**Hand-over after visit: building-services contractor, plant-room pipework**

The customer fits pumps, control valves and meters into DN80 water lines. Scale, sand and weld slag keep wrecking them in the first months. They want a flanged Y-strainer ahead of each one. With their branches and two wholesalers, I expect 3,000 a year.

**Fit.** It goes between DN80 PN16 flanges to EN 1092-2: eight M16 bolts on a 160 mm circle, holes astride the centre lines. Face to face is 310 mm (EN 558 series 1). Most lines are level, with the branch pointing down. Nothing may reach more than 220 mm from the pipe's centre line. The floor is 350 mm below that line, and the straining element must come out above it with the body left in place.

**Duty.** Water at 5 to 70 °C, 16 bar, in damp plant rooms, with some water hammer. Every unit is to be tested at 24 bar. Flow is 40 m³/h, with no more than 0.2 bar lost when clean. They clean at a loss of 0.5 bar. A 2 mm ball must not get through by any route.

**Handling.** One fitter lifts it into place, so 18 kg at most. He should open it for cleaning with one spanner. Before that he wants to drain the line through a G1/2 opening, which takes his hose fittings. It must be plain which way round it goes.

**Price.** They buy on price against imports. We need a works cost of about €75, tested and packed.

---

## What the water and the floor ask for

The shell has to hold 24 bar, or 2.4 MPa, at test. At 40 m³/h an 80 mm bore runs at 2.2 m/s, so 0.2 bar is a fair allowance if the water isn't choked at the screen. The 2 mm ball sets the hole size and also limits every gap at the screen's ends, since a strainer leaks dirt there first.

The two pipe flanges are fixed by the standard and weigh about 3.1 kg each. Any weight I save must come from the shell between them.

## Leaning the branch at 45 degrees

The screen needs a branch whose joint face lies 192 mm along its axis, with the cover and plug beyond. Set square to the pipe, that branch would reach 228 mm at the plug's head, and the screen's end would pass 366 mm from the centre line as it came out. Both break the limits. A shorter, fatter screen would fit, but it needs a wider cover and seal, and so more bolt load.

At 45 degrees the farthest point is a cover bolt's head, about 199 mm from the centre line. The screen clears the joint face within (366.5 + 45) × 0.707 = 291 mm. The water also turns less sharply into the screen.

## Screen area and the room around it

Water enters the open inner end and passes outward, so dirt stays inside and settles toward the cover. The screen is a tube 90 mm across and 174.5 mm long, in 0.8 mm stainless 304. It has 60 staggered rows of 90 holes, each 1.5 mm. That makes 5,400 holes and 9,540 mm², 1.9 times the bore's area. Water passes them at 1.16 m/s, and with a discharge factor of 0.6 the loss is ½ × 1000 × (1.16 / 0.6)² = 1.9 kPa, or 0.02 bar. With half the holes blocked it is four times that, still below 0.1 bar.

Water leaving the far side must flow round the screen to the outlet. The barrel is therefore 137 mm across at its widest, 125 mm inside. The ring-shaped room there is 5,900 mm², more than the bore's 5,030 mm².

## Closing both ends of the screen

The inner end stands in a machined seat of 90.8 mm bore, against a shoulder. The outer end stands in a recess of the same bore in the cover. If the screen lies hard against one side, the gap opposite is 0.8 mm, well under the size of a hole. End play of 0.5 mm lets the cover close on iron without crushing the tube.

The mouth is 94 mm across, so the screen and the tool that cuts the seat both pass through it.

## Four bolts and an O-ring

A large screwed cap would save the bolts, but it wouldn't open with the spanner that fits a small drain plug. A bolted cover does.

A flat fibre gasket between the mouth and a 120 mm land covers 4,370 mm². At 10 MPa it needs 44 kN, plus the pressure's thrust. An O-ring needs very little. I use a 104 × 4 mm EPDM ring in a groove 3.2 mm deep, which squeezes it by 20%. It fills about three quarters of the groove.

At test, pressure inside the groove's 112 mm outer wall pushes with 9,850 mm² × 2.4 MPa = 23.6 kN, or 5.9 kN a bolt. An M10 bolt tightened to 25 N m gives about 25 / (0.2 × 0.010) = 12.5 kN, twice the load. Its stress is 12.5 kN / 58 mm² = 215 MPa, against a proof stress of 450 MPa for A2-70. The M10 × 35 bolts reach 15.5 mm into ears 16 mm thick, so no nuts are needed.

The cover seats on a land 120 mm across. Outside it a 2 mm gap remains, so paint on the rims can't hold the joint open. The cover is thinnest over the screen recess, at 14 mm. Taken as a plain plate of that thickness, it bends at about 1.23 × 2.4 × (56 / 14)² = 47 MPa at test. The bolts pull 6.5 mm outside the land and add less than that again. The iron yields at about 320 MPa.

## One spanner, and a way to drain

The M10 heads are 16 mm across flats, so the drain plug gets a 16 mm hexagon too. The plug is G1/2 and sits in a boss at the cover's centre, opening into the inside of the screen, where the dirt is. It seals with a PTFE ring under its collar. The plug runs right through the port, so dirt can't pack the threads.

## Iron, cast in one piece

A body welded from pipe and flanges needs several pressure welds and then machining, 3,000 times a year. At that volume a pattern and core box pay for themselves. Cast stainless wouldn't need paint, but some 14 kg at about €8 a kilo is over €100 before any machining, and the whole unit may cost €75. Grey iron is cheaper than ductile but hardly stretches before it cracks, which is wrong for water hammer. So the body and cover are ductile iron EN-GJS-500-7, with 250 microns of epoxy inside and out.

The walls are 6 mm. Hoop stress in the barrel at test is 2.4 × 62.5 / 6 = 25 MPa. It is higher at the crotch, where the outlet opens into the barrel, so the blends there are 8 mm in radius outside and 3 mm inside.

The body is sand cast, parted on the plane of the Y, round one core held at the three openings. This shapes several features:

- The backs of the flanges slope by 1.1 degrees so that they leave the sand.
- The branch flange's top and bottom edges run straight from ear to disc, for the same reason.
- The flow arrow stands 2 mm proud on the side of the outlet pipe, facing the mould's pull.

The branch face, groove, seat and tapped holes are cut in one tilted set-up, which keeps the seat's depth true to the joint.

The cover is sand cast without a core. The screen is pierced flat with a cluster punch, rolled, butt welded and passivated. The plug is turned from stainless bar.

## Bought parts and assembly

Bought in are the O-ring, four stainless M10 × 35 bolts, four washers and the PTFE ring.

1. Stand the body with its branch mouth upward and slide in the screen.
2. Lay the O-ring in its groove and put on the cover over the screen's end.
3. Fit the washers and bolts, and tighten crosswise in stages.
4. Fit the PTFE ring and the plug, to 15 N m.
5. Blank the flanges, test at 24 bar, drain and cap.

## Check against the brief

| Target | Verdict |
|---|---|
| 310 mm face to face, DN80 PN16 flanges | Met: 310 mm; eight 19 mm holes on 160 mm, astride the centre lines |
| 220 mm reach | Met: 199 mm |
| Element out within 350 mm | Met: 291 mm |
| 16 bar with water hammer, tested at 24 bar | To be tested at 24 bar on every unit; calculated stresses there are low, but the crotch and the hammer's peaks are not calculated, and must be before release |
| 5 to 70 °C, damp rooms | Epoxy, EPDM and stainless chosen for it; coat life to be tested, and the bare iron is still open (see below) |
| 0.2 bar at 40 m³/h, clean | To be tested; the screen's share is about 0.02 bar |
| Cleaning at 0.5 bar loss | Met: 0.05 × 44.6 / 0.8 = 2.8 MPa in the screen, doubled for the holes, where 304 yields at about 210 MPa |
| No 2 mm ball passes | Met: 1.5 mm holes, 0.8 mm worst end gap |
| 18 kg | Met: 14.5 kg |
| One spanner | Met: 16 mm for bolts and plug |
| G1/2 drain | Met for the pipe, whose bore lies above the port; the branch keeps some water, see below |
| Flow direction shown | Met on one side only: a wall can hide the arrow, so the other side needs one too, not in the model yet |
| €75 | Not costed: castings, screen, machining, coating, bought parts, assembly, test and packing have to be priced first; the one-piece casting, ductile iron and four bolts without nuts serve it |

Weak spots still open:

- **Drain height.** With the branch pointing down, the port's lower edge is about 26 mm above the lowest point of the mouth. Some water and dirt stay until the cover comes off. The customer must be asked whether he can take that spill.
- **Seat casting.** The ring of iron at the screen's seat is about 12 mm thick between 6 mm walls, which freeze first and cut it off from the risers. It needs chills in the mould.
- **Flange backs.** They are left as cast, so the pipe nuts bear on a 1.1 degree slope. The holes' rims there are square, and the coat will be thin on them. Spot faces and rounded rims, cut before coating, must be added to the model.
- **Bare iron.** Seats and seal faces are unpainted, and those that the water reaches will rust. That can spoil the O-ring's seal and bind the screen, so they need a thin protective finish, yet to be chosen.

design.py (build123d, millimetres) builds the pieces and their assembly, and ends with product, the parts list, where each made piece names the folder of its shop programs. Its other words: bodies: what moves as one, the first standing still; joints: a tree, each at 0 in the pose drawn; holds_by: the pair that keeps a setting, or hand, or load; stops: copies that meet at the end of a range; order: each copy with the way it comes from, and how far; show: about six seconds of the product at work; comes_out: pulls right out; yearly: how many are made in a year; spec: the ratings, loads, sizes and flows of such a product.

FILE: design.py
"""Flanged Y-strainer, DN80 PN16, standing on its inlet flange."""
from math import acos, degrees, radians, sqrt, tan

from build123d import *


# Pipe run: EN 558 series 1, with EN 1092-2 PN16 DN80 flanges
LENGTH = 310
BORE = 80
WALL = 6
PIPE_R = BORE / 2 + WALL
FLANGE_D, FLANGE_T = 200, 19
NECK_Z = 27  # the pipe begins above the flange's fillet
FLANGE_PCD, FLANGE_HOLES, FLANGE_HOLE_D = 160, 8, 19
RAISED_D, RAISED_H = 132, 3  # gasket faces
FORK_Z = 70  # the branch's axis leaves the pipe's here
OUTLET_Z = 163  # centre of the outlet pipe's round end
ARROW_Z, ARROW_L, ARROW_H = 208, 52, 2
ARROW_W, ARROW_HEAD_W, ARROW_HEAD_L, ARROW_DRAFT = 7, 14, 16, 15

# Castings: ductile iron EN-GJS-500-7
DRAFT, FLANGE_DRAFT = 1.5, 1.1  # on the cover's rim, and on the flanges' backs
BLEND_R, ROOT_R, EDGE_R, RIM_R = 8, 4, 3, 2

# Branch: heights run along its axis from the fork
ANGLE = 45
BRANCH = Plane.XY.offset(FORK_Z).rotated((ANGLE, 0, 0))
FACE, PAD_T = 192, 16  # joint face, and the flange under it
PAD_BACK = FACE - PAD_T
BARREL_D, BARREL_MID, BARREL_ARC = 137, 106, 240  # widest, where that is, and the radius of its side
BARREL_END = PAD_BACK + 0.5
MOUTH_D, CHAMBER = 94, (34, 167)  # the room round the screen, from and to
SEAT, SEAT_DEPTH = 21, 8  # shoulder under the screen

# Cover, and the flange that it sits on
COVER_R, EAR_R, NOTCH_R = 65, 16, 8
COVER_T, GAP = 16, 2
COVER_TOP = GAP + COVER_T
LAND_D, DISH = 120, 1  # the face that seats on the body, and the hollow inside it
RECESS, RECESS_W, LEAD_IN = 4, 21, 1
BOSS_D, BOSS_H, BOSS_DRAFT = 45, 7, 12
BOSS_TOP = COVER_TOP + BOSS_H

# Cover bolts: ISO 4017 M10 A2-70, on ISO 7089 washers, tightened to 25 N m
BOLT_PITCH, BOLT_D, BOLT_AF, BOLT_HEAD = 94, 10, 16, 6.4
BOLT_L, BOLT_LEAD, BOLT_HOLE_D = 35, 1.5, 11
WASHER_D, WASHER_BORE, WASHER_T = 20, 10.5, 2
SPOT_D, SPOT_DEPTH = 21, 0.5  # washer seats
BOLTS = GridLocations(BOLT_PITCH, BOLT_PITCH, 2, 2).local_locations

# O-ring, drawn round as sold; the cover squeezes it by a fifth
RING_BORE, CORD = 104, 4
GROOVE_D, GROOVE_W, GROOVE_DEPTH = RING_BORE + 2 * CORD, 5.2, 3.2

# Screen: 5400 holes, 1.9 times the area of the bore
SCREEN_D, SCREEN_T, SEAM, END_PLAY = 90, 0.8, 0.1, 0.5
SEAT_D = SCREEN_D + 0.8
SCREEN_L = FACE + RECESS - SEAT - END_PLAY
SCREEN_R = (SCREEN_D - SCREEN_T) / 2
PERF_D, PERF_PITCH, PERF_COLUMNS, PERF_ROWS = 1.5, 3, 90, 60
ROW_PITCH = 2.6
MARGIN = (SCREEN_L - PERF_ROWS * ROW_PITCH) / 2

# Drain plug: ISO 228 G1/2, tightened to 15 N m on a PTFE ring
PLUG_D, PLUG_PITCH, PLUG_L, TIP_D, TIP_L = 20.955, 1.814, 27, 18.2, 0.8
RUN_OUT = 2.8  # plain shank under the collar, which centres the ring
PORT_D, PORT_RELIEF = 21.5, 2.5  # room in the boss for that shank
COLLAR_D, COLLAR_T = 26, 3
PLUG_AF, PLUG_HEAD = 16, 6
SEAL_D, SEAL_BORE, SEAL_T = 26, 21.2, 2  # drawn as sold; the collar presses it about 0.2 thinner
PLUG_TURNS = 15  # until it is free of the boss

BRANCH_AXIS = Axis(BRANCH.origin, BRANCH.z_dir)
BRANCH_SECTION = Plane(BRANCH.origin, x_dir=BRANCH.y_dir, z_dir=BRANCH.x_dir)
UP = (Align.CENTER, Align.CENTER, Align.MIN)
DOWN = (Align.CENTER, Align.CENTER, Align.MAX)
ENDS = [Plane.XY, Plane((0, 0, LENGTH), x_dir=(1, 0, 0), z_dir=(0, 0, -1))]


def cover_outline():
    """A disc with four ears. Its top and bottom run straight from ear to disc, so that the body leaves its mould."""
    ear = Vector(BOLT_PITCH / 2, BOLT_PITCH / 2)
    out = ear.normalized().rotate(Axis.Z, degrees(acos((COVER_R - EAR_R) / ear.length)))
    with BuildSketch() as outline:
        Polygon((0, 0), ear, ear + out * EAR_R, out * COVER_R, align=None)
        mirror(about=Plane.YZ)
        mirror(about=Plane.XZ)
        Circle(COVER_R)
        with Locations(BOLTS):
            Circle(EAR_R)
        fillet([v for v in outline.vertices() if EAR_R < abs(v.Y) < ear.Y], NOTCH_R)
    return outline.sketch


def pipe_section(r, end, centre):
    """Half the section of a pipe that runs from the height end to a round end about the height centre."""
    way = 1 if centre > end else -1
    with BuildSketch() as section:
        with BuildLine():
            dome = RadiusArc((r, centre), (0, centre + way * r), -way * r)
            Polyline(dome @ 1, (0, end), (r, end), dome @ 0)
        make_face()
    return section.sketch


def barrel_side(start, end, inset=0):
    """Three points on the barrel's side, each a radius and a height."""
    return [(BARREL_D / 2 - BARREL_ARC + sqrt((BARREL_ARC - inset) ** 2 - (h - BARREL_MID) ** 2), h) for h in (start, BARREL_MID, end)]


def drafted_slab(low, high, half):
    """A wide slab from the height low to high at x = +-half, which thickens toward the body's parting at x = 0."""
    slope = tan(radians(FLANGE_DRAFT))
    rise, fall = half * slope, (FLANGE_D - half) * slope
    with BuildPart() as slab:
        with BuildSketch(Plane.XZ):
            Polygon((0, low - rise), (FLANGE_D, low + fall), (FLANGE_D, high - fall), (0, high + rise), align=None)
            mirror(about=Plane.YZ)
        extrude(amount=FLANGE_D, both=True)
    return slab.part


def pipe_flange():
    """A flange with its raised face on z = 0, and the root of its pipe."""
    with BuildPart() as flange:
        with Locations((0, 0, RAISED_H)):
            Cylinder(FLANGE_D / 2, NECK_Z, align=UP)
        add(drafted_slab(0, FLANGE_T, FLANGE_D / 2), mode=Mode.INTERSECT)
        fillet(flange.edges().filter_by(GeomType.LINE, reverse=True), RIM_R)
        Cylinder(PIPE_R, NECK_Z, align=UP)
        fillet(flange.edges(Select.NEW).filter_by(GeomType.ELLIPSE), ROOT_R)
        Cylinder(RAISED_D / 2, RAISED_H, align=UP)
    return flange.part


def cover_flange():
    """The flange at the branch's mouth, at its height along the branch."""
    with BuildPart() as flange:
        with BuildSketch(Plane.XY.offset(FACE)):
            add(cover_outline())
        extrude(amount=-2 * PAD_T)
        add(drafted_slab(PAD_BACK, 2 * FACE, BOLT_PITCH / 2), mode=Mode.INTERSECT)
        fillet([e for e in flange.edges() if e.center().Z < PAD_BACK + 1 and e.length < BOLT_PITCH], RIM_R)
        fillet(flange.edges().group_by(Axis.Z)[-1], RIM_R)
    return flange.part


def body_outside():
    """The body's outer form, solid and without holes."""
    with BuildPart() as outside:
        # barrel, flared at its end, and the two pipes blended into it
        with BuildSketch(BRANCH_SECTION):
            with BuildLine():
                bulge = ThreePointArc(*barrel_side(0, BARREL_END))
                Polyline(bulge @ 1, (COVER_R - RIM_R, BARREL_END), (0, FACE - PAD_T / 2), (0, 0), bulge @ 0)
            make_face()
            fillet(vertices().sort_by_distance(bulge @ 1)[0], EDGE_R)
        revolve(axis=BRANCH_AXIS)
        with BuildSketch(Plane.YZ):
            add(pipe_section(PIPE_R, NECK_Z, FORK_Z))
            add(pipe_section(PIPE_R, LENGTH - NECK_Z, OUTLET_Z))
        revolve(axis=Axis.Z)
        fillet(outside.edges(Select.NEW), BLEND_R)
        # flanges
        with Locations(*ENDS):
            add(pipe_flange())
        with Locations(BRANCH):
            add(cover_flange())
        # flow arrow
        neck = ARROW_L - ARROW_HEAD_L
        with BuildSketch(Plane.YZ.offset(PIPE_R - ARROW_H)):
            with Locations((0, ARROW_Z)):
                Polygon((ARROW_W / 2, 0), (ARROW_W / 2, neck), (ARROW_HEAD_W / 2, neck), (0, ARROW_L),
                        (-ARROW_HEAD_W / 2, neck), (-ARROW_W / 2, neck), (-ARROW_W / 2, 0), align=None)
        extrude(amount=2 * ARROW_H, taper=ARROW_DRAFT)
    return outside.part


def waterway(beyond=0):
    """The cored passage, run on beyond each of its three openings."""
    with BuildPart() as passage:
        # throat, funnel, chamber round the screen and mouth
        with BuildSketch(BRANCH_SECTION):
            with BuildLine():
                bulge = ThreePointArc(*barrel_side(*CHAMBER, WALL))
                Polyline(bulge @ 1, (MOUTH_D / 2, PAD_BACK), (MOUTH_D / 2, FACE + beyond), (0, FACE + beyond),
                         (0, 0), (BORE / 2, 0), (BORE / 2, SEAT + 2), bulge @ 0)
            make_face()
            fillet([v for v in vertices() if SEAT < v.Y < FACE], EDGE_R)
        revolve(axis=BRANCH_AXIS)
        with BuildSketch(Plane.YZ):
            add(pipe_section(BORE / 2, LENGTH + beyond, OUTLET_Z))
        revolve(axis=Axis.Z)
        fillet(passage.edges(Select.NEW), EDGE_R)
        with BuildSketch(Plane.YZ):
            add(pipe_section(BORE / 2, -beyond, FORK_Z))
        revolve(axis=Axis.Z)
    return passage.part


def make_body():
    with BuildPart() as body:
        add(body_outside())
        add(waterway(), mode=Mode.SUBTRACT)
        # bolt holes, straddling the plane of the Y
        with Locations(*ENDS):
            with PolarLocations(FLANGE_PCD / 2, FLANGE_HOLES, start_angle=180 / FLANGE_HOLES):
                Cylinder(FLANGE_HOLE_D / 2, NECK_Z, align=UP, mode=Mode.SUBTRACT)
        # seat for the screen
        with Locations(BRANCH.offset(SEAT)):
            Cylinder(SEAT_D / 2, SEAT_DEPTH, align=UP, mode=Mode.SUBTRACT)
        # O-ring groove and tapped holes
        with BuildSketch(BRANCH.offset(FACE)):
            Circle(GROOVE_D / 2)
            Circle(GROOVE_D / 2 - GROOVE_W, mode=Mode.SUBTRACT)
        extrude(amount=-GROOVE_DEPTH, mode=Mode.SUBTRACT)
        with Locations(BRANCH.offset(FACE)):
            with Locations(BOLTS):
                Cylinder(BOLT_D / 2, PAD_T + ROOT_R, align=DOWN, mode=Mode.SUBTRACT)
    return body.part


def cover_outside():
    """The cover's outer form, solid and without holes; its land lies on z = 0."""
    with BuildPart() as outside:
        with BuildSketch(Plane.XY.offset(GAP)):
            add(cover_outline())
        extrude(amount=COVER_T, taper=DRAFT)
        fillet(outside.edges().group_by(Axis.Z)[-1], EDGE_R)
        fillet(outside.edges().group_by(Axis.Z)[0], RIM_R)
        with BuildSketch(Plane.XY.offset(COVER_TOP)):
            Circle(BOSS_D / 2)
        extrude(amount=BOSS_H, taper=BOSS_DRAFT)
        fillet(outside.faces().filter_by(Plane.XY).sort_by(Axis.Z)[1].inner_wires()[0].edges(), EDGE_R)
        fillet(outside.edges().group_by(Axis.Z)[-1], RIM_R)
        Cone(LAND_D / 2, LAND_D / 2 + GAP, GAP, align=UP)
    return outside.part


def make_cover():
    with BuildPart() as cover:
        add(cover_outside())
        # ring-shaped recess, whose outer wall centres the screen
        Cylinder(SEAT_D / 2, DISH, align=UP, mode=Mode.SUBTRACT)
        with BuildSketch():
            Circle(SEAT_D / 2)
            Circle(SEAT_D / 2 - RECESS_W, mode=Mode.SUBTRACT)
        extrude(amount=RECESS, mode=Mode.SUBTRACT)
        Cone(SEAT_D / 2 + LEAD_IN, SEAT_D / 2, LEAD_IN, align=UP, mode=Mode.SUBTRACT)
        with Locations((0, 0, COVER_TOP)):
            with Locations(BOLTS):
                CounterBoreHole(BOLT_HOLE_D / 2, SPOT_D / 2, SPOT_DEPTH)
        # ISO 228 G1/2 port
        with Locations((0, 0, BOSS_TOP)):
            CounterBoreHole(PLUG_D / 2, PORT_D / 2, PORT_RELIEF)
    return cover.part


def screen_band(height, holes=0, shift=0):
    """The faces of one hoop of the screen, plain or with a row of holes."""
    seam, step = degrees(SEAM / SCREEN_R), degrees(PERF_PITCH / SCREEN_R)
    with BuildPart() as band:
        with BuildSketch(Plane.XZ):
            with Locations((SCREEN_R, height / 2)):
                Rectangle(SCREEN_T, height)
        revolve(axis=Axis.Z, revolution_arc=360 - seam)
        if holes:
            first = (360 - seam - (holes - 0.5) * step) / 2 + shift * step
            with PolarLocations(SCREEN_R, holes, start_angle=first, angular_range=holes * step):
                with Locations(Pos(Z=height / 2) * Rot(Y=90)):
                    Cylinder(PERF_D / 2, 2 * SCREEN_T, mode=Mode.SUBTRACT)
    return band.part.faces().sort_by(Axis.Z)


def make_screen():
    """Perforated sheet, rolled and butt welded: staggered rows between two plain margins."""
    # the seam is welded shut and dressed flush; it is drawn as the gap before welding
    margin = screen_band(MARGIN)
    rows = [screen_band(ROW_PITCH, PERF_COLUMNS, shift)[1:-1] for shift in (0.5, 0)]
    skin = [*margin[:-1], *(Pos(Z=SCREEN_L - MARGIN) * face for face in margin[1:])]
    skin += [Pos(Z=MARGIN + k * ROW_PITCH) * face for k in range(PERF_ROWS) for face in rows[k % 2]]
    return Solid(Shell(skin))


def hexagon_head(across_flats, height):
    """A hexagon on z = 0, its top corners chamfered at 30 degrees."""
    r = across_flats / 2
    with BuildPart() as head:
        with BuildSketch():
            RegularPolygon(r, 6, major_radius=False)
        extrude(amount=height)
        Cone(r + height / tan(radians(30)), r, height, align=UP, mode=Mode.INTERSECT)
    return head.part


def make_drain_plug():
    with BuildPart() as plug:
        Cylinder(PLUG_D / 2, PLUG_L - TIP_L, align=DOWN)
        with Locations((0, 0, -PLUG_L)):
            Cone(TIP_D / 2, PLUG_D / 2, TIP_L, align=UP)
        Cylinder(COLLAR_D / 2, COLLAR_T, align=UP)
        with Locations((0, 0, COLLAR_T)):
            add(hexagon_head(PLUG_AF, PLUG_HEAD))
    return plug.part


def make_cover_bolt():
    with BuildPart() as bolt:
        Cylinder(BOLT_D / 2, BOLT_L, align=DOWN)
        add(hexagon_head(BOLT_AF, BOLT_HEAD))
    return bolt.part


def make_washer(d=WASHER_D, bore=WASHER_BORE, t=WASHER_T):
    with BuildPart() as washer:
        Cylinder(d / 2, t, align=UP)
        Hole(bore / 2)
    return washer.part


def make_plug_seal():
    return make_washer(SEAL_D, SEAL_BORE, SEAL_T)


def make_o_ring():
    with BuildPart() as ring:
        Torus((RING_BORE + CORD) / 2, CORD / 2)
    return ring.part


OUT = list(BRANCH.z_dir)
DRAIN = list(BRANCH.offset(FACE + BOSS_TOP).origin)
BLUE = "#2448a8 paint"  # fused epoxy powder, 250 microns, inside and out; threads, seats and seal faces bare
product = {
    "name": "Flanged Y-strainer DN80 PN16",
    "yearly": 3000,
    "pieces": {
        "Body": {"folder": "body", "material": "ductile iron", "finish": BLUE},
        "Cover": {"folder": "cover", "material": "ductile iron", "finish": BLUE,
                  "threads": [{"male": False, "d": PLUG_D, "pitch": PLUG_PITCH, "from": [0, 0, BOSS_TOP - PORT_RELIEF], "to": [0, 0, DISH]}]},
        "Screen": {"folder": "screen", "material": "stainless steel 304", "finish": "stainless steel"},
        "Drain plug": {"folder": "drain_plug", "material": "stainless steel 304", "finish": "stainless steel",
                       "threads": [{"male": True, "d": PLUG_D, "pitch": PLUG_PITCH, "from": [0, 0, -RUN_OUT], "to": [0, 0, -PLUG_L]}]},
        "Plug seal": {"bought": "PTFE sealing ring 21 x 26 x 2 for G1/2", "material": "PTFE", "finish": "#d5dbd8 plastic", "grams": 1},
        "O-ring": {"bought": f"ORING {RING_BORE}x{CORD}", "material": "rubber EPDM", "finish": "black rubber"},
        "Cover bolt": {"bought": f"ISO4017 M{BOLT_D}x{BOLT_L}", "material": "stainless steel 304", "finish": "stainless steel"},
        "Washer": {"bought": f"ISO7089 M{BOLT_D}", "material": "stainless steel 304", "finish": "stainless steel"},
    },
    "bodies": {"housing": ["Body-1"], "plug": ["Drain plug-1"]},
    "joints": [{"name": "drain", "type": "screw", "on": "housing", "moves": "plug", "at": DRAIN, "axis": OUT, "pitch": PLUG_PITCH,
                "range": [0, 360 * PLUG_TURNS], "comes_out": True, "holds_by": ["Drain plug-1", "Plug seal-1"]}],
    "stops": [{"joint": "drain", "at": 0, "between": ["Drain plug-1", "Plug seal-1"]}],
    "show": [{"move": {"drain": 360 * PLUG_TURNS}, "seconds": 3}, {"move": {"drain": 0}, "seconds": 3}],
    "order": [
        {"put": ["Body-1"]},
        {"put": ["Screen-1"], "from": OUT, "travel": 180},
        {"put": ["O-ring-1"], "from": OUT, "travel": 20},
        {"put": ["Cover-1"], "from": OUT, "travel": 20},
        {"put": [f"Washer-{k}" for k in (1, 2, 3, 4)], "from": OUT, "travel": 20},
        {"put": [f"Cover bolt-{k}" for k in (1, 2, 3, 4)], "from": OUT, "travel": 45},
        {"put": ["Plug seal-1"], "from": OUT, "travel": 20},
        {"put": ["Drain plug-1"], "from": OUT, "travel": 30},
    ],
    "spec": {
        "size": [FLANGE_D, None, LENGTH],
        "grams": 14500,
        "mates": [["Body-1", f"PCD {FLANGE_PCD}"], ["Cover-1", "G1/2"]],
        "loads": [{"in": "Body-1", "bar": 16}],
        "flows": [{"of": "water", "bar": 16, "in": [0, 0, 5], "out": [0, 0, LENGTH - 5], "bore": PERF_D},
                  {"of": "water", "bar": 16, "in": [0, 0, 5], "out": DRAIN, "open": {"drain": 360 * PLUG_TURNS}, "shut": {"drain": 0}}],
    },
}

if __name__ == "__main__":
    joint = BRANCH.offset(FACE).location
    boss = joint * Pos(Z=BOSS_TOP)
    seats = [joint * place * Pos(Z=COVER_TOP - SPOT_DEPTH) for place in BOLTS]
    bolt, washer = make_cover_bolt(), make_washer()
    assembly = Compound(children=[
        Location() * make_body(),  # Body-1
        BRANCH.offset(SEAT).location * make_screen(),  # Screen-1
        joint * Pos(Z=CORD / 2 - GROOVE_DEPTH) * make_o_ring(),  # O-ring-1
        joint * make_cover(),  # Cover-1
        *[seat * washer for seat in seats],  # Washer
        *[seat * Pos(Z=WASHER_T) * bolt for seat in seats],  # Cover bolt
        boss * make_plug_seal(),  # Plug seal-1
        boss * Pos(Z=SEAL_T) * Rot(Z=30) * make_drain_plug(),  # Drain plug-1
    ])
